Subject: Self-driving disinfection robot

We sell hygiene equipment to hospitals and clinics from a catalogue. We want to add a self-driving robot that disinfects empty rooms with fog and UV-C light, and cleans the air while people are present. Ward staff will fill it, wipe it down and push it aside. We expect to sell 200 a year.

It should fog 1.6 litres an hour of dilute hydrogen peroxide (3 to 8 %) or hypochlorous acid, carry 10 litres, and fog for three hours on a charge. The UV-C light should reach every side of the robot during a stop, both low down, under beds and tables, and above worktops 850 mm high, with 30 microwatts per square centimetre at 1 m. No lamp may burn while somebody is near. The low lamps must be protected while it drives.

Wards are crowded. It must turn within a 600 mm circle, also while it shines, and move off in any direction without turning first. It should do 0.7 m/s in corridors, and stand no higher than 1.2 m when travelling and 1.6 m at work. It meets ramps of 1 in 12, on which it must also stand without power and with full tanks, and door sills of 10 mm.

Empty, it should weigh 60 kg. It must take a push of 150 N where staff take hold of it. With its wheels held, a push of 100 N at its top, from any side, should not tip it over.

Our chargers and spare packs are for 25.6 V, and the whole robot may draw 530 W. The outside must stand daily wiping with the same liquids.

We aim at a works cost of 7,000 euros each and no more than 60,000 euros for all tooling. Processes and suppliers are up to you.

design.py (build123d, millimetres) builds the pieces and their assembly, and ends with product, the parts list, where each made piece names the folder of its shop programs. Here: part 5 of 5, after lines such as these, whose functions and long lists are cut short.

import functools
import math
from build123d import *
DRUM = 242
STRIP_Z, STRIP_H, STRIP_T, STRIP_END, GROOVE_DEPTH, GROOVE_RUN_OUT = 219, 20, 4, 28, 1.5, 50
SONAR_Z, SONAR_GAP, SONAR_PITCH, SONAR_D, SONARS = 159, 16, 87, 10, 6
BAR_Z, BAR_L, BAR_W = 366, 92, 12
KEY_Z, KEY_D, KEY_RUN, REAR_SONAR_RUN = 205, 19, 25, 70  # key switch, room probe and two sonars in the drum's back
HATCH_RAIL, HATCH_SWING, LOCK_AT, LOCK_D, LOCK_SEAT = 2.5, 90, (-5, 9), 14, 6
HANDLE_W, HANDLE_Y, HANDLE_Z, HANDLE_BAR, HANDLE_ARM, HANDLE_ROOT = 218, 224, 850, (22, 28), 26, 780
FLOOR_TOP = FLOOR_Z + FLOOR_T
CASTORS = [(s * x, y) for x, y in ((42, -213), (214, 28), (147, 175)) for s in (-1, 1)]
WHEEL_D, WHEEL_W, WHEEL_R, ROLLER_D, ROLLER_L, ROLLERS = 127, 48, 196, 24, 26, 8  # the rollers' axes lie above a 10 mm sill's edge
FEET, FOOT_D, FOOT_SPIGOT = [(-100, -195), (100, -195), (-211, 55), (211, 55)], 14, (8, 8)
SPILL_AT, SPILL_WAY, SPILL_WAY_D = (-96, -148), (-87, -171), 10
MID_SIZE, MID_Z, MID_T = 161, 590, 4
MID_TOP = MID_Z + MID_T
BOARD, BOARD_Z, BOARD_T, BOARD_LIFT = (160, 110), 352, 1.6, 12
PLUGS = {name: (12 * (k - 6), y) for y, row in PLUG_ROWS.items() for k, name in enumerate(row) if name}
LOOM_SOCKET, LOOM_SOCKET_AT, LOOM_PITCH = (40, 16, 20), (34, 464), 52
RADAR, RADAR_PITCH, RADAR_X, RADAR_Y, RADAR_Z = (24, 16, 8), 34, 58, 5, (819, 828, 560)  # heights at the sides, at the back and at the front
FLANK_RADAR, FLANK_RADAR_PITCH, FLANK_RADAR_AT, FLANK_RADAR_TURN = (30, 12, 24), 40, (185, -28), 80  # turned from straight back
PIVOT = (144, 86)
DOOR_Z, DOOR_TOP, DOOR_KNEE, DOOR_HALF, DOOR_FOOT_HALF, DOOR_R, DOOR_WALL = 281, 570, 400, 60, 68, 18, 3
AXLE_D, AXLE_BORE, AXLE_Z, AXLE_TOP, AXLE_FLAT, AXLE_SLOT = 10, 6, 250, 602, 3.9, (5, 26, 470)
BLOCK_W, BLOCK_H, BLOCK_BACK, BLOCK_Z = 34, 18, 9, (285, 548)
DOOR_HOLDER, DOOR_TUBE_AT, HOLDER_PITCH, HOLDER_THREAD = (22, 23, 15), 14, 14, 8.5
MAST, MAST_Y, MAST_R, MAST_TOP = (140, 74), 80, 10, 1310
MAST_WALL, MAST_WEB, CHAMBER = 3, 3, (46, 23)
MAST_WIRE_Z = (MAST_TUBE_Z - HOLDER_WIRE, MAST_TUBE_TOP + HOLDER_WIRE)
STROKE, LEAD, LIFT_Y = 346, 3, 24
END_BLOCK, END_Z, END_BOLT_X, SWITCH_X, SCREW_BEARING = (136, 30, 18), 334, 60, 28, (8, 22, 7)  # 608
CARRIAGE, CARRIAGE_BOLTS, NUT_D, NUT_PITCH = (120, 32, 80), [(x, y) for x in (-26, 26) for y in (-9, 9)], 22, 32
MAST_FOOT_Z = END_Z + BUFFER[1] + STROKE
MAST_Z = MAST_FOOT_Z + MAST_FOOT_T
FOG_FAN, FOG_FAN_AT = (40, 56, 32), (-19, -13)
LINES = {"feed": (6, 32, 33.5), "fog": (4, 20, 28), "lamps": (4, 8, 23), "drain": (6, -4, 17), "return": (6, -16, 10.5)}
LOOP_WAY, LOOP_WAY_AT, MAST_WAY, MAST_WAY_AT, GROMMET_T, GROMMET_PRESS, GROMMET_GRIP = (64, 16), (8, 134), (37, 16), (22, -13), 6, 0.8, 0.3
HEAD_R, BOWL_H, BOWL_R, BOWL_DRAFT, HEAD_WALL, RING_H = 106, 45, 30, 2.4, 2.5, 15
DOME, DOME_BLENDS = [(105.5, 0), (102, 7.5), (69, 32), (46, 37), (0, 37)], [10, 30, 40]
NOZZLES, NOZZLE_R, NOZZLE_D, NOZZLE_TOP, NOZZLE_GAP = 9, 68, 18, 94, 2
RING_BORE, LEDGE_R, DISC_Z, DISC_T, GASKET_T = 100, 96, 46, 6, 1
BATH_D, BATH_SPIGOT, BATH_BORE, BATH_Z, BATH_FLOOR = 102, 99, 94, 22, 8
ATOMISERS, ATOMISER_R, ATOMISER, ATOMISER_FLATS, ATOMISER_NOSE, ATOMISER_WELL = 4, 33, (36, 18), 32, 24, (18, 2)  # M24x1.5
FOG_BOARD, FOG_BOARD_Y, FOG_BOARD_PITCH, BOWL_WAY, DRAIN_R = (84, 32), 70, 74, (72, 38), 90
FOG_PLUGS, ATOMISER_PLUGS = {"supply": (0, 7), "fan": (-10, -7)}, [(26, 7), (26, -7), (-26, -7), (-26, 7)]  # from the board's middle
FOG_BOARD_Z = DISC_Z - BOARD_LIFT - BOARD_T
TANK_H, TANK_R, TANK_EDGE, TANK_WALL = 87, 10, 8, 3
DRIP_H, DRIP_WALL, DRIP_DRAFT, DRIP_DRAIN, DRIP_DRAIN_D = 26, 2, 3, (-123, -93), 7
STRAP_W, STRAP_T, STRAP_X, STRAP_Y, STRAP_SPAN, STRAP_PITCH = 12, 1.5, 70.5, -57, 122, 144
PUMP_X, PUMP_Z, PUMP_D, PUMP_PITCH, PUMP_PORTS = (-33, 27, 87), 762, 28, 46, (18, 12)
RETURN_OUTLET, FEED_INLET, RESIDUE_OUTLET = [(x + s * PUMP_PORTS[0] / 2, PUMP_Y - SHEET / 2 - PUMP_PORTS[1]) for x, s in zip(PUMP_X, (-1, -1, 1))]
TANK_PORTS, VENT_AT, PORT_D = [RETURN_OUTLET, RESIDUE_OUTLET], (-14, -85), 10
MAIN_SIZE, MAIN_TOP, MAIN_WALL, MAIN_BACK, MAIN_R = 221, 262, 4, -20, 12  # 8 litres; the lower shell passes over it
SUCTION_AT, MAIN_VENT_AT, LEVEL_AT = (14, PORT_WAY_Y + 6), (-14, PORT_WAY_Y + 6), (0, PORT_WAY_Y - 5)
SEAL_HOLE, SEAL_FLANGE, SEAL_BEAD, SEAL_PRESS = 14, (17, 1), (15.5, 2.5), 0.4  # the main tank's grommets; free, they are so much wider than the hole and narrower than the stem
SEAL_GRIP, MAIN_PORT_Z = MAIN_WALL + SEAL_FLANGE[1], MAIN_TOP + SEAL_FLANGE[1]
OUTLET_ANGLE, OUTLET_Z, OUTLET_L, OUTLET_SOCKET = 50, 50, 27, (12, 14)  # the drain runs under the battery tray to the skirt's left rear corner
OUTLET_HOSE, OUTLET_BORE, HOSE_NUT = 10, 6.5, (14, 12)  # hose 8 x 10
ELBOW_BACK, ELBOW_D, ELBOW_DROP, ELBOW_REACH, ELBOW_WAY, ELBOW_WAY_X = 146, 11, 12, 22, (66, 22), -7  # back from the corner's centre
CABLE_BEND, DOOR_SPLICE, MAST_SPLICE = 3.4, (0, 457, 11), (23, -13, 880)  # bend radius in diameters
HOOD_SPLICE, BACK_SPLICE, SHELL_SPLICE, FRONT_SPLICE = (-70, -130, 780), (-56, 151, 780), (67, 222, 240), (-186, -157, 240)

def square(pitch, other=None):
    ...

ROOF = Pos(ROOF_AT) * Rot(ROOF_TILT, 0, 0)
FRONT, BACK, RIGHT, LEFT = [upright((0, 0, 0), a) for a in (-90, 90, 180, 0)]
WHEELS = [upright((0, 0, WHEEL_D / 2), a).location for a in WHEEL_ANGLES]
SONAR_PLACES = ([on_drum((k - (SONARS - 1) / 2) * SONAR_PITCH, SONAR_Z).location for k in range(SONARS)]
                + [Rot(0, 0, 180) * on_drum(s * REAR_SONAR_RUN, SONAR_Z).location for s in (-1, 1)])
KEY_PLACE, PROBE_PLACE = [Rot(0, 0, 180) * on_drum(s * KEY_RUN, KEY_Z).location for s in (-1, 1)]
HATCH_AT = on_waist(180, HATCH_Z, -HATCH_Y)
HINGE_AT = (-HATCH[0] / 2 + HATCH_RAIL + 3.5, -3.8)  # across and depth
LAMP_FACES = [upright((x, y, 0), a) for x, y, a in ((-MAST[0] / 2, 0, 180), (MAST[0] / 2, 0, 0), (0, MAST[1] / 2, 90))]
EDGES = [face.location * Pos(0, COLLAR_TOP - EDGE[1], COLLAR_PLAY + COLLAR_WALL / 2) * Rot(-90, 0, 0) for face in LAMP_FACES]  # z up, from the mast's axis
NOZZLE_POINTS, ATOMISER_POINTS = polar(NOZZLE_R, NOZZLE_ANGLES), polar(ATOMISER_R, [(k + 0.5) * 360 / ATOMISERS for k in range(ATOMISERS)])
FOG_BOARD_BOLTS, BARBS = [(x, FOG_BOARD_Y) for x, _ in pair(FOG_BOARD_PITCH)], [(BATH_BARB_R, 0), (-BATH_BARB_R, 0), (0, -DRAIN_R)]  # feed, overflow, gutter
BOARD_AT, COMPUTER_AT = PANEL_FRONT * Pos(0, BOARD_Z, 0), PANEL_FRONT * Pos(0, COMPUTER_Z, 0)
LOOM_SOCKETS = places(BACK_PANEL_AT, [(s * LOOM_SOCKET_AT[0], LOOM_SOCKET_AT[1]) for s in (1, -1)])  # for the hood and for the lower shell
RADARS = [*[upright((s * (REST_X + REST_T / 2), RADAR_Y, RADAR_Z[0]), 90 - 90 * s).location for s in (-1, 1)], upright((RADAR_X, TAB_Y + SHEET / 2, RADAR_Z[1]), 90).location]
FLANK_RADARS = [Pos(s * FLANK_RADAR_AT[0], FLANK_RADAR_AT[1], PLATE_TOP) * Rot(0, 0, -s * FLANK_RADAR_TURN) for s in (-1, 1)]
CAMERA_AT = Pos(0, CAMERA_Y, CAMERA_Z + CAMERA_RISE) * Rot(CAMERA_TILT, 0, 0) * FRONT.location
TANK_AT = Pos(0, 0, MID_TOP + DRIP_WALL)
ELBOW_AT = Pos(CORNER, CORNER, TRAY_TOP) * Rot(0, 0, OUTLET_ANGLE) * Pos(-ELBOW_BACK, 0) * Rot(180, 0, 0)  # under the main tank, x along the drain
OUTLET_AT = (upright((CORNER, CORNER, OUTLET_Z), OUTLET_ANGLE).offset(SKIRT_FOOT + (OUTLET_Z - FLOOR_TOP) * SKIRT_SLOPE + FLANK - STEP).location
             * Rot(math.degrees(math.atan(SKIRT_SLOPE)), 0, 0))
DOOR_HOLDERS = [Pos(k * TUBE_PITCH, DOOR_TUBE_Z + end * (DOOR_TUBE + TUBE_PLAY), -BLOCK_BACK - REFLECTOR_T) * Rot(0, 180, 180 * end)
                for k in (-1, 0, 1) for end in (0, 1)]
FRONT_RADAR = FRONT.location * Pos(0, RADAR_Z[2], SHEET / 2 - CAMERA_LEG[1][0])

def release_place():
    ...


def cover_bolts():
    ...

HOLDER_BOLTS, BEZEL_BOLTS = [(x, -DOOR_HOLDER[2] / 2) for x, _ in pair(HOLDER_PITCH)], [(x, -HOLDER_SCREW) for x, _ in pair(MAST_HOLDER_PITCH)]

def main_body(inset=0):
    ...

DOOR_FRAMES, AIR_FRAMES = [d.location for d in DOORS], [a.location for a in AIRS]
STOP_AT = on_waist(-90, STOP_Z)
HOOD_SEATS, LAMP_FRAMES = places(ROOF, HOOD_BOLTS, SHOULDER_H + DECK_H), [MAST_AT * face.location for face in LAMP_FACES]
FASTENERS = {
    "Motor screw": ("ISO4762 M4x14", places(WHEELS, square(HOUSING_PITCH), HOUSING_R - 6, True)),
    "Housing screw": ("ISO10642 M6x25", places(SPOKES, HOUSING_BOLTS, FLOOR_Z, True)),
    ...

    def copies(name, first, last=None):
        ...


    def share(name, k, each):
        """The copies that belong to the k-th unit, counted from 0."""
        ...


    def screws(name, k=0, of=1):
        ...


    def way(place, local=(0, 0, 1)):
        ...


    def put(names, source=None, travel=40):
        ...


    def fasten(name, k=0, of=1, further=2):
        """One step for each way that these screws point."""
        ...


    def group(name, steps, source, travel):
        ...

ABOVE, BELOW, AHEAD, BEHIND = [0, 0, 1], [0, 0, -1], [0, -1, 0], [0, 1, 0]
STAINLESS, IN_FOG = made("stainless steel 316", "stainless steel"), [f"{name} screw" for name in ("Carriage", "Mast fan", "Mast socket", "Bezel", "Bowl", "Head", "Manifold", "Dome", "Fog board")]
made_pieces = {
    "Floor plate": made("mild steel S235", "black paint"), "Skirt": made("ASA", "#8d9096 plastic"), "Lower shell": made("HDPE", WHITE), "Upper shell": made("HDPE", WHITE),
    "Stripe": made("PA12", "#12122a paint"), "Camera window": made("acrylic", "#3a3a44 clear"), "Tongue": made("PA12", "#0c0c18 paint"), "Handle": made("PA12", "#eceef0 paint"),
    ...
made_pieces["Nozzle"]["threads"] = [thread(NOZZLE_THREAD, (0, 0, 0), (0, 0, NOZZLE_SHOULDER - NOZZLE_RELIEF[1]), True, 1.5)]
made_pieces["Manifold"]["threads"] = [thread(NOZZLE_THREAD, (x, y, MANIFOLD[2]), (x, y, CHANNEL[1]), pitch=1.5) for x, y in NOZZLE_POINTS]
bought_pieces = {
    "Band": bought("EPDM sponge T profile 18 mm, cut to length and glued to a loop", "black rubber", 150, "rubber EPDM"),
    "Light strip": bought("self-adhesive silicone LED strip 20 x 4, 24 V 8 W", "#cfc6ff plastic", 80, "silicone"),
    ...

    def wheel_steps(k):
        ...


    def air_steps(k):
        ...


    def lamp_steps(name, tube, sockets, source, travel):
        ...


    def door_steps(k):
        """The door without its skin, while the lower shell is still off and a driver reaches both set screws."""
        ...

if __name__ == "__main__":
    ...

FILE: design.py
    screw_rings = lambda n: [f"Screw bearing {ring} ring-{n}" for ring in ("outer", "inner")]
    roof_up, hatch_out, stop_out = way(ROOF), way(HATCH_AT), way(STOP_AT)
    roof_down, hatch_in = way(ROOF, (0, 0, -1)), way(HATCH_AT, (0, 0, -1))
    hinge = {"at": list((HATCH_AT * Pos(HINGE_AT[0], 0, HINGE_AT[1])).position), "axis": way(HATCH_AT, (0, -1, 0))}
    order = [
        put("Floor plate-1"), *[put([f"Anti-tip castor-{k + 1}", f"Anti-tip ball-{k + 1}"], ABOVE, 20) for k in range(len(CASTORS))],
        put("Hose barb-4", ABOVE, 10), put("Skirt-1", ABOVE), put(copies("Shell foot", 1, 4), ABOVE, 60),
        put("Drain coupling-1", way(OUTLET_AT), 45), put("Drain coupling nut-1", way(OUTLET_AT, (0, 0, -1))),
        *[step for k in range(3) for step in wheel_steps(k)], *fasten("Housing screw"),
        *group("dock", [put("Dock block-1"), put(copies("Charging contact", 1, 2), AHEAD, 15), *fasten("Contact screw")], BEHIND, 40), *fasten("Dock screw"),
        put([*copies("Wheel driver", 1, 3), "Lidar-1"], ABOVE, 90), *fasten("Driver screw"), put(copies("Drop sensor", 1, 6), ABOVE, 70), *fasten("Sensor screw"),
        *group("tray", [put("Battery tray-1"), put([*copies("Battery rail", 1, 2), "Plate grommet-7"], ABOVE), *fasten("Rail screw")], ABOVE, 50), *fasten("Tray screw"),
        put(copies("Chassis post", 1, 6), ABOVE, 220), *fasten("Floor screw"),
        *group("main tank", [put("Main tank-1"), put("Hose tail-1", ABOVE), put(copies("Tank grommet", 1, 3), ABOVE, 10), put("Tank grommet-4", BELOW, 10),
                             put(["Suction fitting-1", "Lower vent fitting-1", "Level probe-1"], ABOVE, 170), put("Drain elbow-1", BELOW, 15)], ABOVE, 200),
        *group("frame", [
            put("Chassis plate-1"), put([*copies("Plate grommet", 1, 6), "Spill grommet-1"], ABOVE, 10), put(copies("Tank pad", 1, 2), BELOW, 10), put(copies("Flank radar", 1, 2), ABOVE, 10), *fasten("Flank radar screw"),
            put(copies("Lower post", 1, 4) + copies("Lift pillar", 1, 2), ABOVE), *fasten("Frame screw"),
            *group("electrics", [put("Electrics panel-1"), put("Computer-1", AHEAD), put([*copies("Ballast", 1, 3), "Fog relay-1"], BEHIND), *fasten("Unit screw"),
                                 put(copies("Board spacer", 1, 6), AHEAD, 10), put("Control board-1", AHEAD), *fasten("Board screw")], ABOVE, 330),
            *group("fuses", [put("Back panel-1"), put(["Stop relay-1", "Fuse block-1", *copies("Loom socket", 1, 2)], BEHIND), *fasten("Back panel screw")], BEHIND, 60),
            *fasten("Panel foot screw"), put(["Lift motor-1", "Lift motor shaft-1"], BELOW), *fasten("Lift motor screw"),
            *[put([f"Door motor-{k}", f"Door motor hub-{k}"], BELOW) for k in (1, 2)], *fasten("Door motor screw"), *air_steps(0), *air_steps(1), *fasten("Air bracket screw")], ABOVE, 170),
        *fasten("Plate screw"), put("Fill hose-1", ABOVE), put(copies("Hose clamp", 1, 2), ABOVE, 320), put("Coupling-1", ABOVE),
        *group("screw foot", [put("End block-1"), put(screw_rings(1), ABOVE, 20), put(screw_rings(2), ABOVE, 20), put("Lead screw-1", ABOVE, 50), put("Screw spacer-1", BELOW, 30),
                              put("Screw lock nut-1", BELOW, 25), put("Screw lock nut-2", BELOW, 25), put("Limit switch-1", BELOW, 35), put("Switch nut-1", BELOW, 15),
                              put(copies("Guide rod", 1, 2), ABOVE, 20), *fasten("Rod set screw")], ABOVE, 320),
        *fasten("Foot block screw"), *fasten("Coupling screw"), put(copies("Buffer", 1, 2), ABOVE, 480),
        *group("mid deck", [put("Mid deck-1"), put(copies("Upper post", 1, 4), ABOVE), *fasten("Upper post screw"),
                            put([*copies("Axle bush", 1, 2), *copies("Front grommet", 1, 3), "Loop grommet-1"], ABOVE, 10), put("Hose barb-3", BELOW, 10),
                            *group("camera", [put("Camera bracket-1"), put("Depth camera-1", way(CAMERA_AT)), *fasten("Camera screw"), put("Presence sensor-4", AHEAD, 15), *fasten("Front radar screw")], BELOW, 20),
                            *fasten("Camera bracket screw"),
                            put("Bottle cup-1", ABOVE), *fasten("Cup screw")], ABOVE, 340),
        *fasten("Mid deck screw"), *fasten("Panel head screw"), put("Drip tray-1", ABOVE), put("Tail grommet-1", ABOVE),
        *group("tank", [put("Reservoir-1"), put("Filler cup-1", ABOVE), put("Hose tail-2", BELOW), put([*copies("Tank fitting", 1, 2), "Upper vent fitting-1", "Filler bung-1"], ABOVE, 100)], ABOVE, 220),
        *[step for k in (1, 2) for step in group(f"strap {k}", [put(f"Tank strap-{k}"), put(f"Strap pad-{k}", BELOW, 10)], ABOVE, 220)],
        *fasten("Strap screw"), put("Recovery bottle-1", ABOVE, 210),
        *group("mast", [
            put("Mast foot-1"), put("Mast grommet-1", ABOVE, 10), put("Fog fan-1", ABOVE), *fasten("Mast fan screw"),
            *group("carriage", [put("Carriage-1"), put(copies("Guide bush", 1, 2), BELOW, 20), put(copies("Guide bush", 3, 4), ABOVE, 20), put("Lead nut-1", ABOVE), *fasten("Lead nut screw")], ABOVE, 40),
            *group("column", [put("Mast-1"), put("Mast facing-1", AHEAD, 10),
                              *[step for n in range(3) for step in lamp_steps(f"mast lamp {n + 1}", f"Mast tube-{n + 1}", share("Mast lamp socket", n, 2), way(LAMP_FRAMES[n]), 30)],
                              *fasten("Mast socket screw", further=20), *[put(f"Lamp bezel-{n + 1}", way(LAMP_FRAMES[n]), 10) for n in range(3)], *fasten("Bezel screw")], ABOVE, 80), *fasten("Carriage screw")], ABOVE, 120),
        put(copies("Buffer", 3, 4), ABOVE),
        *group("top deck", [put("Top deck-1"), put("Deck grommet-1", ABOVE, 10), put(copies("Handle nut", 1, 2), AHEAD, 10),
                            *group("screw top", [put("End block-2"), put(screw_rings(3), BELOW, 20), put("Limit switch-2", ABOVE, 35), put("Switch nut-2", ABOVE, 15)], BELOW, 30),
                            *fasten("Top block screw"), put(copies("Top block nut", 1, 2), BELOW, 12), put(copies("Pump", 1, 3), AHEAD, 50), *fasten("Pump screw"),
                            put("Speaker-1", BEHIND, 15), put(copies("Hood rest", 1, 2), ABOVE), *fasten("Rest screw"),
                            *[put(f"Presence sensor-{k + 1}", way(p), 15) for k, p in enumerate(RADARS)], *fasten("Probe screw")], ABOVE, 600),
        *fasten("Top deck screw"),
        *door_steps(0), *door_steps(1),

        *group("lower body", [put("Lower shell-1"), put(copies("Shell insert", 1, 4), BELOW, 20), *[put(f"Shell insert-{k + 5}", way(p), 20) for k, p in enumerate(cover_bolts())],
                              *[{"put": [f"Sonar-{k + 1}"], "path": [way(p, (0, 0, -70)), [0, 0, -120]]} for k, p in enumerate(SONAR_PLACES)],
                              put("Key switch-1", way(KEY_PLACE)), put("Room probe-1", way(PROBE_PLACE)),
                              *[put(f"Key switch nut-{k + 1}", way(p, (0, 0, -1)), 25) for k, p in enumerate((KEY_PLACE, PROBE_PLACE))],
                              put("Light strip-1", AHEAD, 280), *group("stripe", [put("Stripe-1"), put(["Light bar-1", "Camera window-1"], AHEAD, 10)], AHEAD, 30)], ABOVE, 1300),
        *fasten("Shell screw"), put("Right door-1", way(DOOR_FRAMES[0]), 30), put("Left door-1", way(DOOR_FRAMES[1]), 30),  # each skin is bonded flush in its opening
        put("Battery-1", way(LEFT.location), 460), *fasten("Battery screw", further=60), put("Battery cover-1", way(LEFT.location)),
        *[step for k in (0, 1) for step in group(f"filter {k + 1}", [put(f"Air grille-{k + 1}"), put(f"Air filter-{k + 1}", [-c for c in way(AIR_FRAMES[k])], 25)], way(AIR_FRAMES[k]), 55)],
        put("Band-1", ABOVE, 820),
        *group("hood", [
            put("Upper shell-1"), put("Brake release-1", way(release_place())), put("Brake release nut-1", way(release_place(), (0, 0, -1)), 25),
            *group("roof", [put("Deck-1"), put("Shoulder-1", roof_down, 20), put(copies("Roof boss", 1, 4) + copies("Hood sleeve", 1, 2), roof_down, 60), put("Collar-1", roof_up, 20),
                            put(copies("Safety edge", 1, 3), ABOVE, 10), put("Tablet stand-1", roof_up, 20), put("Tablet tray-1", roof_up, 20), put(["Tablet-1", "Tablet screen-1"], roof_up, 20), *fasten("Tablet screw")], roof_up, 30),
            *fasten("Roof screw"), put("Tongue-1", AHEAD, 60), put("Status light-1", stop_out, 15), put(["Stop switch-1", "Stop knob-1"], stop_out, 50), put("Stop switch nut-1", [-c for c in stop_out], 40),
            {"group": "hatch", "steps": [put("Hatch frame-1"), {**put("Hatch-1", hatch_in, 110), "turn": {**hinge, "angle": 60}},
                                         put("Hatch pin-1", way(HATCH_AT, (0, -1, 0)), 12), put("Hatch pin-2", way(HATCH_AT, (0, 1, 0)), 12), put("Lock barrel-1", hatch_out, 20), put("Lock nut-1", hatch_in, 20)]},
            {"put": ["@hatch"], "path": [way(HATCH_AT, move) for move in ((0, 0, 12.4), (13, 0, 0), (0, 0, 30))]},
            {"put": ["Drip chute-1"], "path": [way(HATCH_AT, (0, -10, 0)), way(HATCH_AT, (0, 0, -60)), [0, 0, -180]]},
            put("Lock cam-1", hatch_in, 20)], ABOVE, 800),  # the lock's plug comes in its barrel and only its cam is screwed on from inside
        put(copies("Hood washer", 1, 2), roof_up, 10), *fasten("Hood screw"), put("Service cover-1", BEHIND), *fasten("Service cover screw"),  # once both looms are plugged in
        put("Handle-1", BEHIND, 50), put(copies("Handle washer", 1, 2), BEHIND, 55), *fasten("Handle screw"),
        put("Head bowl-1", ABOVE), *fasten("Bowl screw"), put(copies("Bowl boss", 1, 4), ABOVE, 50), put("Head ring-1", ABOVE, 10), put("Gutter seal-1", ABOVE, 20),
        *group("fogger", [put("Head disc-1"), put("Bath-1", BELOW, 10), put("Air stack-1", ABOVE), put("Manifold gasket-1", ABOVE), put("Manifold-1", ABOVE), *fasten("Manifold screw"),
                          put(copies("Nozzle", 1, NOZZLES), ABOVE), *group("dome", [put("Head dome-1"), put(copies("Dome boss", 1, 3), BELOW)], ABOVE, 40), *fasten("Dome screw"),
                          put([*copies("Hose barb", 1, 2), "Overflow barb-1"], BELOW, 30), put(copies("Atomiser", 1, ATOMISERS), BELOW, 15),
                          put(copies("Board spacer", 7, 8), BELOW, 10), put("Fog board-1", BELOW, 10), *fasten("Fog board screw")], ABOVE, 60),
        *fasten("Head screw"),
    ]

    def each(first, second, how):
        """Joins copy by copy, or all the first to one second."""
        return [[a, b, how] for a, b in zip(first, [second] * len(first) if isinstance(second, str) else second)]

    twice = lambda name, count: [c for c in copies(name, 1, count) for _ in (0, 1)]
    joins = [
        *each(copies("Housing dowel", 1, 6), twice("Wheel housing", 3), "press"), *each(copies("Wheel bearing outer ring", 1, 6), twice("Wheel housing", 3), "press"),
        ["Light strip-1", "Lower shell-1", "press"], *each(["Stripe-1", *copies("Sonar", 1, len(SONAR_PLACES))], "Lower shell-1", "snap"),
        *each(["Light bar-1", "Camera window-1"], "Stripe-1", "glue"), *each(copies("Air filter", 1, 2), copies("Air grille", 1, 2), "press"),
        *each(["Status light-1", "Hatch frame-1"], "Upper shell-1", "snap"), *each([*copies("Plate grommet", 1, 6), "Spill grommet-1"], "Chassis plate-1", "snap"), ["Deck grommet-1", "Top deck-1", "snap"],
        *each(copies("Front grommet", 1, 3), "Mid deck-1", "snap"), ["Loop grommet-1", "Mid deck-1", "press"], ["Mast grommet-1", "Mast foot-1", "press"],
        *each(["Shoulder-1", "Collar-1", *copies("Roof boss", 1, 4), *copies("Hood sleeve", 1, 2)], "Deck-1", "glue"), *each(copies("Safety edge", 1, 3), "Collar-1", "glue"),
        *each(copies("Handle nut", 1, 2), "Top deck-1", "press"),  # clinched: the sheet flows into the nut's undercut
        *each(copies("Axle bush", 1, 2), "Mid deck-1", "press"), *each(copies("Cable bush", 1, 2), copies("Door axle", 1, 2), "press"), *each(copies("Guide bush", 1, 4), "Carriage-1", "press"),
        *each(copies("Screw bearing outer ring", 1, 3), twice("End block", 2), "press"),
        *each(copies("Shell insert", 1, len(FEET + cover_bolts())), "Lower shell-1", "stake"), *each(copies("Buffer", 1, 4), copies("Guide rod", 1, 2) * 2, "press"), ["Mast facing-1", "Mast-1", "glue"],
        *each(copies("Lower door block", 1, 2) + copies("Upper door block", 1, 2), ["Right door-1", "Left door-1"] * 2, "glue"),
        *each(copies("Bowl boss", 1, 4), "Head bowl-1", "glue"), *each(copies("Dome boss", 1, 3), "Head dome-1", "glue"), ["Drip tray-1", "Mid deck-1", "glue"], ["Drip chute-1", "Hatch frame-1", "glue"],
        *each([*copies("Tank fitting", 1, 2), "Upper vent fitting-1"], "Reservoir-1", "snap"), ["Filler cup-1", "Reservoir-1", "weld"], ["Filler bung-1", "Filler cup-1", "press"],
        *each(copies("Strap pad", 1, 2), copies("Tank strap", 1, 2), "glue"), ["Recovery bottle-1", "Bottle cup-1", "rests"],
        *each(["Suction fitting-1", "Lower vent fitting-1", "Level probe-1", "Drain elbow-1"], copies("Tank grommet", 1, 4), "press"),
        *each(copies("Tank grommet", 1, 4), "Main tank-1", "snap"), *each(copies("Hose tail", 1, 2), ["Main tank-1", "Reservoir-1"], "weld"),
        *each(copies("Hose tail", 1, 2), "Fill hose-1", "press"), *each(copies("Hose clamp", 1, 2), "Fill hose-1", "clamp"), ["Tail grommet-1", "Mid deck-1", "press"],
        *each(copies("Tank pad", 1, 2), "Chassis plate-1", "glue"), ["Plate grommet-7", "Battery tray-1", "snap"], *each(["Head disc-1", "Air stack-1"], "Bath-1", "weld"),
    ]

    bodies = {
        "chassis": ["Floor plate-1"],
        **{f"wheel {k + 1}": [*[f"{name}-{k + 1}" for name in ("Wheel shaft", "Wheel key", "Omni hub", "Wheel washer", "Wheel nut", "Wheel motor shaft", "Wheel spacer", "Hub spacer")],
                              *share("Wheel bearing inner ring", k, 2), *share("Omni roller", k, 2 * ROLLERS)] for k in range(3)},
        "lift screw": ["Lead screw-1", "Coupling-1", "Lift motor shaft-1", "Screw spacer-1", *copies("Screw lock nut", 1, 2), *copies("Screw bearing inner ring", 1, 3), *screws("Coupling screw")],
        "mast": [*[f"{name}-1" for name in ("Mast", "Mast foot", "Mast grommet", "Mast facing", "Carriage", "Lead nut", "Head bowl", "Head ring", "Gutter seal", "Head disc",
                                            "Manifold gasket", "Manifold", "Head dome", "Fog board", "Overflow barb", "Fog fan", "Bath", "Air stack")],
                 *[c for name, count in (("Guide bush", 4), ("Mast lamp socket", 6), ("Mast tube", 3), ("Bowl boss", 4), ("Dome boss", 3), ("Hose barb", 2), ("Lamp bezel", 3),
                                         ("Nozzle", NOZZLES), ("Atomiser", ATOMISERS)) for c in copies(name, 1, count)], *copies("Board spacer", 7, 8),
                 *[c for name in ("Lead nut", "Carriage", "Mast fan", "Mast socket", "Bezel", "Bowl", "Head", "Manifold", "Dome", "Fog board") for c in screws(name + " screw")]],
        **{f"{side.lower()} door": [f"{side} door-1", *[f"{name}-{k + 1}" for name in ("Lower door block", "Upper door block", "Reflector", "Door axle", "Cable bush", "Door motor hub", "Hub screw",
                                                                                            "Block nut", "Block screw")],
                                    *share("Door tube", k, 3), *share("Door lamp socket", k, 6), *screws("Door socket screw", k, 2), *screws("Reflector screw", k, 2)]
           for k, side in enumerate(("Right", "Left"))},
        "hatch": ["Hatch-1", "Lock barrel-1", "Lock nut-1"], "lock": ["Lock cam-1"],
    }

    def lead(d, finish, *points):
        """A cable or hose along a polyline with rounded corners; after a body's name among the points it hangs free to that body."""
        through, body, run = [], "chassis", []
        for point in (*points, None):
            if point is not None and not isinstance(point, str):
                run.append(Vector(point))
                continue
            ways = [(b - a).normalized() for a, b in zip(run, run[1:])]
            marks = [(run[0], ways[0])]
            for corner, u, w in zip(run[1:], ways, ways[1:]):
                half, r = math.radians(u.get_angle(w)) / 2, CABLE_BEND * d
                if half > 0.02:
                    marks += [(corner - u * r * math.tan(half), u), (corner + (w - u).normalized() * r * (1 / math.cos(half) - 1), (u + w).normalized()), (corner + w * r * math.tan(half), w)]
            marks.append((run[-1], ways[-1]))
            through += [[body, [round(c, 2) for c in p], [round(c, 3) for c in u]] for k, (p, u) in enumerate(marks) if k in (0, len(marks) - 1) or min((p - marks[j][0]).length for j in (k - 1, -1)) > 0.4 * d]
            body, run = point, []
        return {"d": d, "finish": finish, "through": through}

    def inside(place, *points):
        return [(place * Pos(p)).position for p in points]

    def plug(name):
        return inside(BOARD_AT, (*PLUGS[name], BOARD_LIFT + BOARD_T))[0]

    def loom_plug(k):
        return inside(LOOM_SOCKETS[k], (0, LOOM_SOCKET[1] / 2 + 10, 12))[0]

    def up_mast(name, z, *points):
        """The loop behind the mast, then straight up its core to a height; the points after that are measured from the mast's axis."""
        _, fixed_x, lane = LINES[name]
        return [(fixed_x, LOOP_WAY_AT[1], MID_Z - 4), "mast", *inside(Pos(0, MAST_Y), (lane, MAST_WAY_AT[1], MAST_FOOT_Z - 4), (lane, MAST_WAY_AT[1], z), *points)]

    def down_axle(k):
        return ["right door" if k == 0 else "left door", *inside(DOOR_FRAMES[k], (0, AXLE_TOP, 0), (0, AXLE_SLOT[2] + 5, 0), DOOR_SPLICE)]

    def on_body(body, cable):
        return {**cable, "through": [[body, *point[1:]] for point in cable["through"]]}

    def door_wire(k, holder):
        x, y, z = (round(c, 2) for c in (holder * Pos(0, -DOOR_HOLDER[2] / 2, 0)).position)
        side, rise = x or 13, math.copysign(14, y - DOOR_SPLICE[1])
        run = [(side, DOOR_SPLICE[1] + rise, 4), (x, y, 4)] if x else [(side, DOOR_SPLICE[1] + rise, 4), (side, y, -6.2), (0, y, -6.2)]
        return on_body(("right door", "left door")[k], lead(1, PTFE, *inside(DOOR_FRAMES[k], DOOR_SPLICE, *run, (x, y, z))))

    def door_earth(k):
        x, y, _ = (DOOR_HOLDERS[2] * Pos(HOLDER_BOLTS[0])).position
        return on_body(("right door", "left door")[k], lead(1, EARTH, *inside(DOOR_FRAMES[k], DOOR_SPLICE, (-x, DOOR_SPLICE[1] - 24, 10), (x, y, 10), (x, y, 1.65 - BLOCK_BACK))))

    def mast_wire(face, z):
        back, before = inside(face.location, (0, z, -MAST_WALL - CHAMBER[1]), (0, z, -MAST_WALL - CHAMBER[1] - 8))
        return on_body("mast", lead(1, PTFE, *inside(Pos(0, MAST_Y), MAST_SPLICE, (before.X, before.Y, MAST_SPLICE[2] + 30), before, back)))

    def twin(place, across, *points):
        """A red and a black wire side by side, in the mast or its head."""
        return [on_body("mast", lead(1, finish, *inside(place * Pos(Vector(across) * s), *points))) for s, finish in ((0.6, RED), (-0.6, CABLE))]

    def to_fog_board(at):
        """Up into a plug under the fog board, measured from the mast's axis."""
        return [(at[0], FOG_BOARD_Y + at[1], MAST_TOP + z) for z in (UNDER_BOARD, FOG_BOARD_Z)]

    def atomiser_cable(point, socket):
        """Two cores, out of the atomiser's side, and back past the bowl's bosses."""
        (x, y), side, z = point, math.copysign(1, point[0]), MAST_TOP + UNDER_BOARD
        lane = side * (BATH_D / 2 + (4 if y < 0 else 0))
        run = [(x + side * ATOMISER[0] / 2, y, z), (lane, y, z), (lane, FOG_BOARD_Y + socket[1], z)]
        return on_body("mast", lead(2.5, CABLE, *inside(Pos(0, MAST_Y), *run, *to_fog_board(socket))))

    CABLE, SIGNAL, POWER, RED, YELLOW, PTFE, HOSE = "black rubber", "#7b7f85 plastic", "#c2571a plastic", "#b3201c plastic", "#d9b520 plastic", "#e8e8e2 plastic", "#cfe0e6 silicone"
    EARTH, EARTH_SCREW, UNDER_BOARD = "#7fae2e plastic", Vector(FOG_FAN_AT) + Vector(square(FOG_FAN[2])[-1]), FOG_BOARD_Z - 20
    FEED = up_mast("feed", 1150, (*BARBS[0], 1290), (*BARBS[0], MAST_TOP + BATH_Z - 8))
    RETURN = up_mast("return", 790, (-25, -4, 880), (-25, -4, 1260), (*BARBS[1], 1295), (*BARBS[1], MAST_TOP + BATH_Z - 8))
    DRAIN = up_mast("drain", 790, (0, -27, 880), (0, -27, MAST_TOP + 15), (*BARBS[2], MAST_TOP + 15), (*BARBS[2], MAST_TOP + DISC_Z - 8))
    FOG = up_mast("fog", 960, (0, -6, 1060), (0, -6, MAST_TOP + UNDER_BOARD), *to_fog_board(FOG_PLUGS["supply"]))
    LAMPS = up_mast("lamps", MAST_SPLICE[2])
    ELBOW_MOUTH = inside(ELBOW_AT, (ELBOW_REACH, 0, SEAL_FLANGE[1] + ELBOW_DROP))[0]
    # Rails: battery 25.6 V, its 40 A fuse and 6 mm2 leads -> the fuse block's live bar; the negative bar is screwed to the frame.
    # Live bar: computer (5 A fuse), which feeds lidar, camera, tablet and speaker; through the key switch (2 A) the control board's logic, 5 V 2 A and 3.3 V;
    # and through the brake release (2 A) the three brakes, 0.25 A each. The controller shuts down at a tenth of the charge, which keeps a reserve for them.
    # Switched bar, behind the stop relay; each 1.5 mm2 branch has its own fuse: three wheel drivers (10 A; 3 A, 8 A peak), three ballasts (5 A; 2.3 A at most),
    # the fog head (7.5 A; 5.5 A) behind the fog relay, and the control board's power stage (10 A; 8 A) with its 12 V for that relay's coil.
    # The stop button's two channels drop the relay. It closes again only at the key's reset, and only while the controller enables it.
    # Wheel motors, encoders and brakes: the wheel drivers, on CAN; without power the brakes close. Lift motor (2.8 A at most) and door motors (0.32 A): H-bridges
    # on the control board, their Hall and end switch lines in the same cables. Pumps, air fans, plasma cells and lights: its low-side switches, each with a fuse of 0.25 to 1 A.
    # Sonars, flank radars, drop sensors, limit switches and probes: its inputs; the safety edges block the lift's bridge downward. Atomisers and fog fan: the fog board, with a 2 A fuse each.
    # Each ballast has an enable line of its own, which passes all four presence sensors, which look ahead, back and to both sides, and the switch that says that its door is open or the mast is up.
    # Hood and lower shell each have one loom, plugged in behind the service cover. Each line below is one multi-core cable; a lamp cable has seven 1 mm cores.
    cables = [
        lead(6, HOSE, (36, -66, 742), (36, -64, 716), (36, 0, 716), (112, 0, 716), (112, 64, 716), (112, 64, 620), (112, 136, 620), (32, 136, 620), *FEED),  # feed pump to the head
        lead(6, HOSE, (-24, -66, 742), (-24, -64, 692), (-24, -12, 692), (-68, -12, 692), (-68, 32, 692), (-68, 32, 624), (-112, 32, 624), (-112, 136, 624), (-16, 136, 624), *RETURN),  # head to the return pump
        lead(6, HOSE, (128, 42, 713), (128, 40, 736), (76, 40, 736), (76, 136, 736), (-4, 136, 736), (-4, 136, 648), *DRAIN),  # head's gutter to the recovery bottle
        lead(6, HOSE, (128, 26, 713), (128, 24, 744), (128, -16, 744), (80, -16, 744), (80, -16, 700), (80, -64, 700), (78, -66, 742)),  # recovery bottle to the residue pump
        lead(4, PTFE, (12, -44, 567), (12, -44, 584), (12, 0, 584), (84, 0, 584), (84, 76, 584), (84, 76, 632), (84, 136, 632), (8, 136, 632), *LAMPS),  # ballast to the mast's tubes
        lead(3, CABLE, plug("fog"), (60, -108, 388), (120, -108, 388), (120, -108, 352), (120, -44, 352), (77, -44, 352)),  # fog relay's coil
        lead(4, POWER, (27, 164, 412), (76, 164, 412), (76, 136, 412), (76, 136, 578), (104, 136, 578), (104, -44, 578), (104, -44, 368), (77, -44, 368)),  # switched bar to the fog relay
        lead(4, POWER, (77, -44, 360), (108, -44, 360), (108, -44, 584), (112, 80, 584), (84, 80, 584), (84, 80, 628), (84, 136, 628), (20, 136, 628), *FOG),  # fog head's supply
        lead(4, PTFE, (-56, -44, 567), (-56, -44, 584), (-92, -44, 584), (-92, 60, 584), (-92, 60, 632), (-92, 88, 632), (-144, 88, 632), (-144, 86, 612), *down_axle(0)),  # ballast to the right door's tubes
        lead(4, PTFE, (56, -44, 567), (56, -44, 584), (92, -44, 584), (92, 60, 584), (92, 60, 632), (92, 88, 632), (144, 88, 632), (144, 86, 612), *down_axle(1)),  # ballast to the left door's tubes
        lead(5, RED, (27, 168, 364), (48, 168, 364), (48, 168, 328), (24, 168, 328)),  # live bar to the stop relay
        lead(5, RED, (-24, 168, 328), (-48, 168, 328), (-48, 168, 364), (-27, 168, 364)),  # stop relay to the switched bar
        lead(5, RED, (184, 0, 185), (184, 0, 214), (184, 106, 214), (64, 106, 214), (64, 168, 214), (64, 168, 372), (27, 168, 372)),  # battery to the live bar
        lead(5, CABLE, (184, -12, 185), (184, -12, 232), (184, 106, 232), (64, 106, 232), (64, 164, 232), (-52, 164, 232), (-52, 164, 372), (-27, 164, 372)),  # battery to the negative bar
        lead(4, POWER, (-27, 168, 376), (-56, 168, 376), (-56, 168, 212), (-12, 168, 212), (-12, -88, 212), (-12, -88, 72), (-12, -148, 72), (-12, -148, 40), (-12, -130, 40)),  # switched bar to the wheel drivers
        lead(4, POWER, (27, 168, 380), (72, 168, 380), (72, 140, 380), (72, 140, 276), (72, 176, 276), (44, 176, 276), (44, 176, 236), (44, 128, 236), (44, 128, 40), (112, 128, 40), (112, 88, 40), (102.6, 82.3, 40)),
        lead(4, POWER, (-27, 168, 380), (-64, 168, 380), (-64, 168, 88), (-64, 64, 88), (-132, 64, 88), (-132, 64, 40), (-118.6, 54.6, 40)),
        lead(4, POWER, (-27, 164, 428), (-72, 164, 428), (-72, 132, 428), (-72, 132, 584), (-100, 132, 584), (-100, -44, 584), (-100, -44, 408), (-56, -44, 408), (-56, -44, 423)),  # switched bar to the ballasts
        lead(4, POWER, (-27, 164, 424), (-76, 164, 424), (-76, 136, 424), (-76, 136, 584), (-104, 136, 584), (-104, -44, 584), (-104, -44, 400), (-12, -44, 400), (-12, -44, 423)),
        lead(4, POWER, (27, 164, 420), (72, 164, 420), (72, 164, 448), (72, 136, 448), (72, 136, 580), (112, 136, 580), (112, -44, 580), (72, -44, 580), (72, -44, 408), (36, -44, 408), (36, -44, 423)),
        lead(4, POWER, (-27, 164, 380), (-60, 164, 380), (-60, 164, 218), (-18, 164, 218), (-18, -112, 218), (-18, -112, 388), (-72, -112, 388), plug("power")),  # switched bar to the control board
        lead(4, POWER, (27, 164, 368), (56, 164, 368), (56, 164, 224), (16, 164, 224), (16, -108, 224), (16, -108, 320), (72, -108, 320), (72, -108, 388), plug("supply")),  # live bar to the control board
        lead(4, POWER, (27, 164, 428), (72, 164, 428), (72, 132, 428), (72, 132, 584), (116, 132, 584), (116, -80, 584), (116, -80, 432), (48, -80, 432), (48, -80, 448)),  # live bar to the computer
        lead(3, YELLOW, (-40, 172, 456), (-40, 172, 328), (-24, 172, 328)),  # stop switch's two channels to the relay
        lead(3, YELLOW, (40, 172, 456), (40, 172, 328), (24, 172, 328)),  # key's reset to the relay
        lead(3, YELLOW, (24, 168, 296), (60, 168, 296), (60, 168, 210), (0, 168, 210), (0, -112, 210), (0, -112, 316), plug("relay")),  # relay's coil supply and enable
        lead(4, SIGNAL, (-54, 168, 468), (-72, 168, 468), (-72, 140, 468), (-72, 140, 584), (-108, 140, 584), (-108, -108, 584), (-28, -108, 584), (-28, -108, 432), (-28, -80, 432), (-28, -80, 448)),  # hood's socket to computer and board
        lead(3, CABLE, (-40, 160, 456), (-40, 160, 228), (-12, 160, 228), (-12, -104, 228), (-12, -104, 388), plug("status")),
        lead(3, CABLE, (48, 160, 456), (48, 160, 220), (-3, 160, 220), (-3, -116, 220), (-3, -116, 280), (-24, -116, 280), (-24, -116, 316), plug("key")),  # lower shell's socket to the board
        lead(3, SIGNAL, (44, 172, 456), (44, 172, 226), (9, 172, 226), (9, -101, 226), (9, -101, 284), (-12, -101, 284), (-12, -101, 316), plug("sonar")),
        lead(3, SIGNAL, (48, 172, 456), (48, 172, 256), (48, 124, 256), (48, 124, 224), (-16, 124, 224), (-16, -104, 224), (-16, -104, 388), (-48, -104, 388), plug("room probe")),
        lead(3, CABLE, (40, 160, 456), (40, 160, 206), (-6, 160, 206), (-6, -108, 206), (-6, -108, 340), (-72, -108, 340), plug("light strip")),
        lead(3, CABLE, (54, 168, 468), (72, 168, 468), (72, 140, 468), (72, 140, 576), (112, 140, 576), (112, -108, 576), (68, -108, 576), (68, -108, 364), (-72, -108, 364), plug("light bar")),
        lead(3, RED, (40, -219, 50), (40, -176, 48), (55, -140, 34), (55, -18, 34), (181, -18, 34), (181, -18, 130)),  # charging contacts to the battery's charge port
        lead(3, CABLE, (-40, -219, 50), (-40, -176, 48), (-40, -152, 31), (51, -152, 31), (51, -14, 31), (186, -14, 31), (186, -14, 130)),
        lead(4, CABLE, (-102.6, 82.3, 40), (-132, 100, 40), (-132, 100, 92), (-68, 100, 92), (-68, 100, 64), (-68, 60, 64), (-25, 58, 63.5)),  # wheel drivers to motor, brake and encoder
        lead(4, CABLE, (-16, -66, 40), (-16, -52, 40), (-16, -52, 88), (-16, -84, 88), (-16, -84, 58), (-37.7, -50.7, 63.5)),
        lead(4, CABLE, (49.2, 46.9, 40), (32, 36, 40), (32, 36, 68), (32, 8, 68), (32, 8, 32), (72, 8, 32), (72, 8, 64), (62.7, -7.3, 63.5)),
        lead(3, SIGNAL, plug("drives"), (24, -112, 316), (-8, -112, 316), (-8, -112, 76), (-8, -44, 76), (-8, -44, 40), (-8, -66, 40)),  # CAN bus through the wheel drivers
        lead(3, SIGNAL, (20, -66, 40), (20, 12, 40), (57.2, 33, 40)),
        lead(3, SIGNAL, (47.2, 50.3, 40), (36, 44, 40), (-36, 44, 40), (-47.2, 50.3, 40)),
        lead(4, CABLE, (0, -78, 249.5), (12, -104, 249.5), (12, -104, 316), plug("lift")),  # lift motor
        lead(4, CABLE, (-144, 15, 254), (-152, -12, 254), (-152, -12, 316), (-152, -100, 316), (-36, -100, 316), plug("right door")),  # door motors
        lead(4, CABLE, (144, 15, 254), (152, -12, 254), (152, -12, 316), (152, -100, 316), (36, -100, 316), plug("left door")),
        lead(3, SIGNAL, (28, 24, 306), (28, 24, 288), (28, -56, 288), (28, -56, 340), (104, -56, 340), (104, -92, 340), (72, -92, 340), plug("lower switch")),  # limit switches
        lead(3, SIGNAL, (-28, 24, 814), (-28, 24, 828), (-28, -16, 828), (-4, -16, 828), (-4, -16, 716), (-4, -128, 716), (-4, -128, 448), (-4, -100, 448), (-36, -100, 448), (-36, -100, 388), plug("upper switch")),
        lead(3, CABLE, (-33, -20, 776), (-32, -20, 788), (-8, -20, 788), (-8, -20, 712), (-8, -128, 712), (-8, -128, 388), (24, -128, 388), plug("return pump")),  # pumps
        lead(3, CABLE, (27, -20, 776), (28, -20, 788), (4, -20, 788), (4, -20, 720), (4, -128, 720), (4, -128, 444), (4, -100, 444), (-24, -100, 444), (-24, -100, 388), plug("feed pump")),
        lead(3, CABLE, (87, -20, 776), (88, -20, 788), (88, -44, 788), (8, -44, 788), (8, -44, 716), (8, -128, 716), (8, -128, 448), (8, -92, 448), (48, -92, 448), (48, -92, 388), plug("residue pump")),
        lead(3, SIGNAL, (*LEVEL_AT, MAIN_PORT_Z + 10), (*LEVEL_AT, 300), (4, -132, 340), (4, -132, 388), (36, -132, 388), plug("level")),  # level probe
        lead(3, CABLE, (-102.5, 134, 200), (-104, 136, 226), (-138, 100, 226), (-138, -12, 226), (-138, -12, 284), (-138, -92, 284), (-60, -92, 284), (-60, -92, 316), plug("right air fan")),  # air fans
        lead(3, CABLE, (102.5, 134, 200), (104, 136, 226), (138, 100, 226), (138, -12, 226), (138, -12, 284), (138, -92, 284), (60, -92, 284), (60, -92, 316), plug("left air fan")),
        lead(3, CABLE, (-117.8, 158.6, 202), (-116, 160, 236), (-144, 160, 236), (-144, -12, 236), (-144, -12, 284), (-144, -96, 284), (-48, -96, 284), (-48, -96, 316), plug("right cell")),  # plasma cells
        lead(3, CABLE, (117.8, 158.6, 202), (116, 160, 236), (144, 160, 236), (144, -12, 236), (144, -12, 284), (144, -96, 284), (48, -96, 284), (48, -96, 316), plug("left cell")),
        *[lead(3, SIGNAL, plug(name), (s * 72, -118, 316), (s * 72, -118, 288), (s * 8, -118, 288), (s * 8, -115, 78), (s * 100, -140, 78), (s * 122.2, -158.3, 78), (s * 122.2, -158.3, 42))
          for name, s in (("right drop", -1), ("left drop", 1))],  # drop sensors, three on each side
        *[lead(3, SIGNAL, *[(s * x, y, z) for x, y, z in ((118.2, -165.2, 42), (118, -164, 64), (72, -130, 64), (72, -130, 37), (72, -24, 37), (164, -28, 37), (164, -28, 64), (200, -28, 64), (198.2, -26.7, 42))])
          for s in (-1, 1)],
        lead(3, SIGNAL, (-202.2, -19.8, 42), (-204, -20, 56), (-84, -20, 56), (-84, 184, 56), (-84, 185, 42)),
        lead(3, SIGNAL, (202.2, -19.8, 42), (204, -20, 56), (84, -20, 56), (84, 184, 56), (84, 185, 42)),
        lead(3, YELLOW, plug("presence"), (0, -128, 388), (0, -128, RADAR_Z[2] - 2), *inside(FRONT_RADAR, (0, -2, 0))),  # loop through the presence sensors
        lead(3, YELLOW, *inside(FRONT_RADAR, (0, 2, 0)), (0, -128, RADAR_Z[2] + 2), (0, -128, 720), (0, -48, 720), (-76, -48, 720), (-76, -48, 816), (-116, -48, 816), (-114.5, -7, 814)),
        lead(3, YELLOW, (-114.5, 17, 824), (-116, 60, 824), (-116, 68, 824), (-116, 68, 848), (-76, 68, 848), (-76, 128, 848), (36, 128, 848), (52, 142, 850), (52, 142, 836)),
        lead(3, YELLOW, (64, 142, 836), (64, 144, 848), (88, 144, 848), (88, 80, 848), (116, 80, 848), (116, 80, 824), (116, 56, 824), (114.5, 17, 824)),
        lead(3, YELLOW, plug("lamps"), (-60, -92, 388), (-60, -92, 412), (-108, -92, 412), (-108, -20, 412), (-44, -20, 412), (-44, -44, 412), (-44, -44, 423)),  # enable lines through the ballasts
        lead(3, YELLOW, (-32, -44, 423), (-32, -44, 412), (-32, -20, 412), (0, -20, 412), (0, -44, 412), (0, -44, 423)),
        lead(3, YELLOW, (12, -44, 423), (12, -44, 412), (12, -20, 412), (56, -20, 412), (56, -44, 412), (56, -44, 423)),
        lead(3, SIGNAL, (12, -80, 448), (12, -80, 412), (12, -104, 412), (12, -104, 388), plug("computer")),  # computer to control board
        lead(3, SIGNAL, CAMERA_AT.position, (0, -136, 501), (-36, -136, 501), (-36, -136, 436), (-12, -136, 436), (-12, -80, 436), (-12, -80, 448)),  # depth camera
        lead(3, SIGNAL, (4, -159, 42), (4, -144, 42), (4, -144, 72), (4, -115, 72), (4, -118, 284), (-48, -122, 284), (-48, -122, 436), (-48, -80, 436), (-48, -80, 448)),  # lidar
        lead(3, CABLE, (16, 144, 811), (16, 144, 800), (76, 144, 800), (76, 4, 800), (0, 4, 800), (0, 4, 686), (0, -124, 686), (0, -124, 436), (28, -124, 436), (28, -80, 436), (28, -80, 448)),  # speaker
        lead(7, CABLE, HOOD_SPLICE, (-112, -124, 780), (-152, -60, 780), (-152, 70, 780), (-120, 128, 780), (-70, 150, 780), (-26, 154, 780), (-26, 154, 600), (-34, 167.5, 540), loom_plug(0)),  # hood's loom, clipped to its wall
        lead(4, SIGNAL, (0, -75.1, 886.8), (0, -66, 850), (0, -66, 816), (-20, -100, 800), HOOD_SPLICE),  # tablet
        lead(4, YELLOW, (0, -132, 763.4), (0, -114, 763), (-40, -114, 763), HOOD_SPLICE),  # stop switch
        lead(3, RED, release_place().position + (0, -19, -KEY_D / 2), (-56, 147, 800), BACK_SPLICE),  # brake release
        lead(2, RED, (27, 168, 424), (38, 170, 424), (38, 170, 450), (4, 170, 450), (-4, 170, 464), (-14, 170, 464)),  # live bar to the hood's socket, for the brake release
        lead(3, RED, (-46, 166, 456), (-46, 166, 236), (-46, 128, 236), (-46, 128, 36), (-112, 128, 36), (-112, 88, 36), (-102.6, 82.3, 36)),  # and on to the drivers, then with the CAN bus
        *[lead(2, YELLOW, *inside(Pos(0, MAST_Y), p.position, (p.position.X, p.position.Y, 884)), *run, (-38, 130, 884), (-38, 130, 858), (-38, 152, 858), (-38, 152, 800), BACK_SPLICE)
          for p, run in zip(EDGES, ([(-76, 130, 884)], [(76, 130, 884)], []))],  # safety edges, wired in series
        lead(3, YELLOW, (-34, 176, 456), (-34, 176, 216), (16, 176, 216), (16, -116, 216), (16, -116, 364), (72, -116, 364), plug("edge")),
        *[lead(3, SIGNAL, plug("flank radars"), (-60, -116, 352), (s * 132, -116, 352), *inside(p, (0, -24, 50), (0, -24, 12), (0, -FLANK_RADAR[1] / 2, 12))) for s, p in zip((-1, 1), FLANK_RADARS)],
        lead(3, CABLE, (0, -167, 667.7), (0, -152, 667), (-40, -156, 700), HOOD_SPLICE),  # status light
        lead(7, CABLE, SHELL_SPLICE, (84, 208, 268), (90, 178, 330), (86, 163, 400), (84, 156, 460), (84, 156, 530), (34, 167.5, 530), loom_plug(1)),  # lower shell's loom, clipped to its wall
        lead(5, CABLE, FRONT_SPLICE, (-212, -112, 240), (-230, -40, 240), (-230, 40, 240), (-212, 112, 240), (-170, 176, 240), (-110, 214, 240), (-40, 229, 240), (30, 230, 240), SHELL_SPLICE),  # round the right flank
        lead(3, CABLE, (0, -240.5, STRIP_Z), (0, -224, STRIP_Z), (-70, -222, 226), (-140, -196, 232), FRONT_SPLICE),  # light strip
        lead(3, CABLE, (0, -194.9, BAR_Z), (0, -178, BAR_Z), (-14, -192, 320), (-30, -230, 246), (-90, -218, 244), (-144, -194, 242), FRONT_SPLICE),  # light bar
        lead(3, SIGNAL, *inside(SONAR_PLACES[0], (0, 16, -12)), FRONT_SPLICE),  # front sonars
        lead(3, SIGNAL, *inside(SONAR_PLACES[SONARS], (0, 16, -12)), SHELL_SPLICE),  # rear sonars
        lead(3, CABLE, *inside(KEY_PLACE, (0, KEY_D / 2 - 1, -22), (0, 24, -22)), SHELL_SPLICE),  # key switch
        lead(3, SIGNAL, *inside(PROBE_PLACE, (0, KEY_D / 2 - 1, -22), (0, 33, -22)), SHELL_SPLICE),  # room probe
        lead(6, HOSE, (*DRIP_DRAIN, MID_Z - 5), (*DRIP_DRAIN, 470), (*SPILL_WAY, 290), (*SPILL_WAY, 88), (*SPILL_AT, 56), (*SPILL_AT, FLOOR_TOP + 5)),  # drip tray to the floor

        *[lead(6, HOSE, (x, y, TANK_AT.position.Z + TANK_H + 5), (x, y, PUMP_Z - 20)) for x, y in TANK_PORTS],  # return and residue pump to the reservoir
        lead(6, HOSE, (*SUCTION_AT, MAIN_PORT_Z + 5), (*SUCTION_AT, 410), (13, -127, 470), (13, -127, 700), (*FEED_INLET, 700), (*FEED_INLET, PUMP_Z - 20)),  # main tank to the feed pump
        lead(6, HOSE, (*MAIN_VENT_AT, MAIN_PORT_Z + 5), (*MAIN_VENT_AT, 440), (-13, -127, 480), (-13, -127, 716), (*VENT_AT, 716), (*VENT_AT, TANK_AT.position.Z + TANK_H + 5)),  # main tank's vent
        lead(OUTLET_HOSE, HOSE, ELBOW_MOUTH, *inside(OUTLET_AT, (0, 0, (ELBOW_MOUTH.Z - OUTLET_Z) / way(OUTLET_AT)[2]), (0, 0, -OUTLET_L - HOSE_NUT[1]))),  # main tank to the drain coupling
        *[lead(3, SIGNAL, *inside(a, (8, 8 * (-1) ** k, -9), (30, 8 * (-1) ** k, -9)), *inside(b, (-30, 8 * (-1) ** k, -9), (-8, 8 * (-1) ** k, -9)))
          for k, (a, b) in enumerate(zip(SONAR_PLACES, SONAR_PLACES[1:])) if k != SONARS - 1],  # from sonar to sonar
        *[door_wire(k, holder) for k in (0, 1) for holder in DOOR_HOLDERS],
        *[door_earth(k) for k in (0, 1)],  # each lamp cable's earth core, to the reflector or the mast
        on_body("mast", lead(1, EARTH, *inside(Pos(0, MAST_Y), MAST_SPLICE, EARTH_SCREW + (0, 0, 840), EARTH_SCREW + (0, 0, MAST_Z + FOG_FAN[1] + 3)))),
        *[mast_wire(face, z) for face in LAMP_FACES for z in MAST_WIRE_Z],
        *[atomiser_cable(point, socket) for point, socket in zip(ATOMISER_POINTS, ATOMISER_PLUGS)],
        *twin(Pos(0, MAST_Y), (1, 0), (-36, -22, MAST_Z + FOG_FAN[1]), (-36, -22, 900), (-4, -8, 1100), (-4, -8, MAST_TOP + 7), (-3, 44, MAST_TOP + 7), *to_fog_board(FOG_PLUGS["fan"])),
    ]

    product = {
        "name": "Disinfection spray mobile robot",
        "yearly": 200,
        "pieces": {**{name: {"folder": name.lower().replace(" ", "_"), **piece} for name, piece in made_pieces.items()}, **bought_pieces,
                   **{name: {"bought": size, **(STAINLESS if name in IN_FOG else {}), **({"finish": "blackened steel"} if name == "Hood screw" else {})}
                      for name, (size, _) in FASTENERS.items()}},
        "bodies": bodies,
        "joins": joins,
        "joints": [
            *[{"name": f"wheel {k + 1}", "type": "hinge", "on": "chassis", "moves": f"wheel {k + 1}", "at": list((w * Pos(0, 0, WHEEL_R)).position), "axis": way(w)} for k, w in enumerate(WHEELS)],
            {"name": "lift", "type": "slide", "on": "chassis", "moves": "mast", "at": [0, LIFT_Y, MAST_Z + CARRIAGE[2] / 2], "axis": ABOVE, "range": [-STROKE, 0]},
            {"name": "lift screw", "type": "hinge", "on": "chassis", "moves": "lift screw", "at": [0, LIFT_Y, END_Z], "axis": ABOVE},
            *[{"name": name, "type": "hinge", "on": "chassis", "moves": name, "at": [s * PIVOT[0], PIVOT[1], DOOR_KNEE], "axis": [0, 0, -s], "range": [0, 180]}
              for name, s in (("right door", -1), ("left door", 1))],
            {"name": "hatch", "type": "hinge", "on": "chassis", "moves": "hatch", **hinge, "range": [0, HATCH_SWING], "after": {"lock": 90}, "holds_by": "hand"},
            {"name": "lock", "type": "hinge", "on": "hatch", "moves": "lock", "at": list((HATCH_AT * Pos(LOCK_AT)).position), "axis": hatch_in, "range": [0, 90],
             "holds_by": ["Lock cam-1", "Lock barrel-1"]},
        ],
        "stops": [{"joint": "lift", "at": 0, "between": ["Carriage-1", "Buffer-3"]}, {"joint": "lift", "at": -STROKE, "between": ["Mast foot-1", "Buffer-1"]},
                  {"joint": "hatch", "at": HATCH_SWING, "between": ["Hatch-1", "Hatch frame-1"]}],
        "couples": [{"follows": "lift screw", "drive": "lift", "ratio": -360 / LEAD, "between": ["Lead screw-1", "Lead nut-1"], "unit": True}],
        # Wheels: 0.19 N m x 25 x 0.8. The drivers allow 2 m/s2 and 0.3 m/s, which stops it within 30 mm; the drop sensors look 32 to 90 mm beyond the wheels.
        # It runs 0.8 m/s only ahead, over floor that the camera has seen 0.75 m before the wheels: 0.2 s and the brakes alone then take 0.47 m.
        # Sills are taken at 0.3 m/s and turned 30 degrees, so that no wheel meets one side-on: the wheel that climbs has its peak, and with full tanks the run-up, for 10 mm.
        # Brakes: 0.12 N m at each motor hold it on a ramp of 1 in 12 with full tanks. Released, it rolls with about 30 N on the handle.
        # It travels with the mast down. At rest the drivers hold with 60 N at most, so that a push rolls it away before it lifts a wheel at the handle (70 N) or goes over at the raised head (75 N).
        # Lift: 0.057 N m x 10 x 0.55 x 0.35 x 2 pi / 3 mm = 230 N upward; going down, its bridge limits it to 75 N, or 135 N with the mast's weight.
        # The lead screw holds the mast without power, and the door motors' worms hold the doors.
        "drives": [*[{"joint": f"wheel {k}", "by": [f"Wheel motor-{k}", f"Wheel motor shaft-{k}"], "rated": 3.5, "peak": 8, "speed": 720, "brake": True} for k in (1, 2, 3)],
                   {"joint": "lift", "by": ["Lift motor-1", "Lift motor shaft-1"], "rated": 200, "peak": 350, "speed": 25},
                   *[{"joint": name, "by": [f"Door motor-{k}", f"Door motor hub-{k}"], "rated": 1.5, "peak": 3, "speed": 45} for k, name in ((1, "right door"), (2, "left door"))]],
        "tools": [{"on": "Reservoir-1", "at": [0, STRAP_Y, MID_TOP + TANK_H / 2], "payload_kg": 2},
                  {"on": "Main tank-1", "at": [round(c) for c in main_body(MAIN_WALL).center()], "payload_kg": 8}],
        "rolls": {"along": [1, 0, 0], "wheels": [[f"wheel {k + 1}", *share("Omni roller", k, 2 * ROLLERS)] for k in range(3)]},
        "cables": cables,
        "order": order,
        "show": [{"move": {"lift": -STROKE}, "seconds": 1}, {"move": {"roll": 400}, "seconds": 1.5}, {"move": {"lift": 0}, "seconds": 1.5},
                 {"move": {"right door": 180, "left door": 180}, "seconds": 1.5}, {"light": True, "seconds": 1}, {"move": {"roll": 0}, "seconds": 1.5},
                 {"move": {"right door": 0, "left door": 0}, "seconds": 1}],
        "spec": {"size": [2 * DRUM, 2 * DRUM, MAST_TOP + BOWL_H + RING_H + DOME[-1][1]], "grams": 60000, "volts": 25.6, "watts": 530,
                 "fog_litres_per_hour": 1.6, "tank_litres": 10,
                 "loads": [{"on": "Handle-1", "newtons": 150, "way": AHEAD, "at": [0, HANDLE_Y, HANDLE_Z - 10]}],
                 # The feed pump runs at four fifths of the return pump's rate, so that the bath stays full and never rises over its standpipe.
                 # The liquid is 3 to 8 % hydrogen peroxide in water
                 "flows": [{"of": "water", "bar": 0, "in": [BARBS[0][0], MAST_Y + BARBS[0][1], MAST_TOP + BATH_Z - 11], "out": [BARBS[1][0], MAST_Y + BARBS[1][1], MAST_TOP + BATH_Z - 11], "bore": 2.5}]},
    }
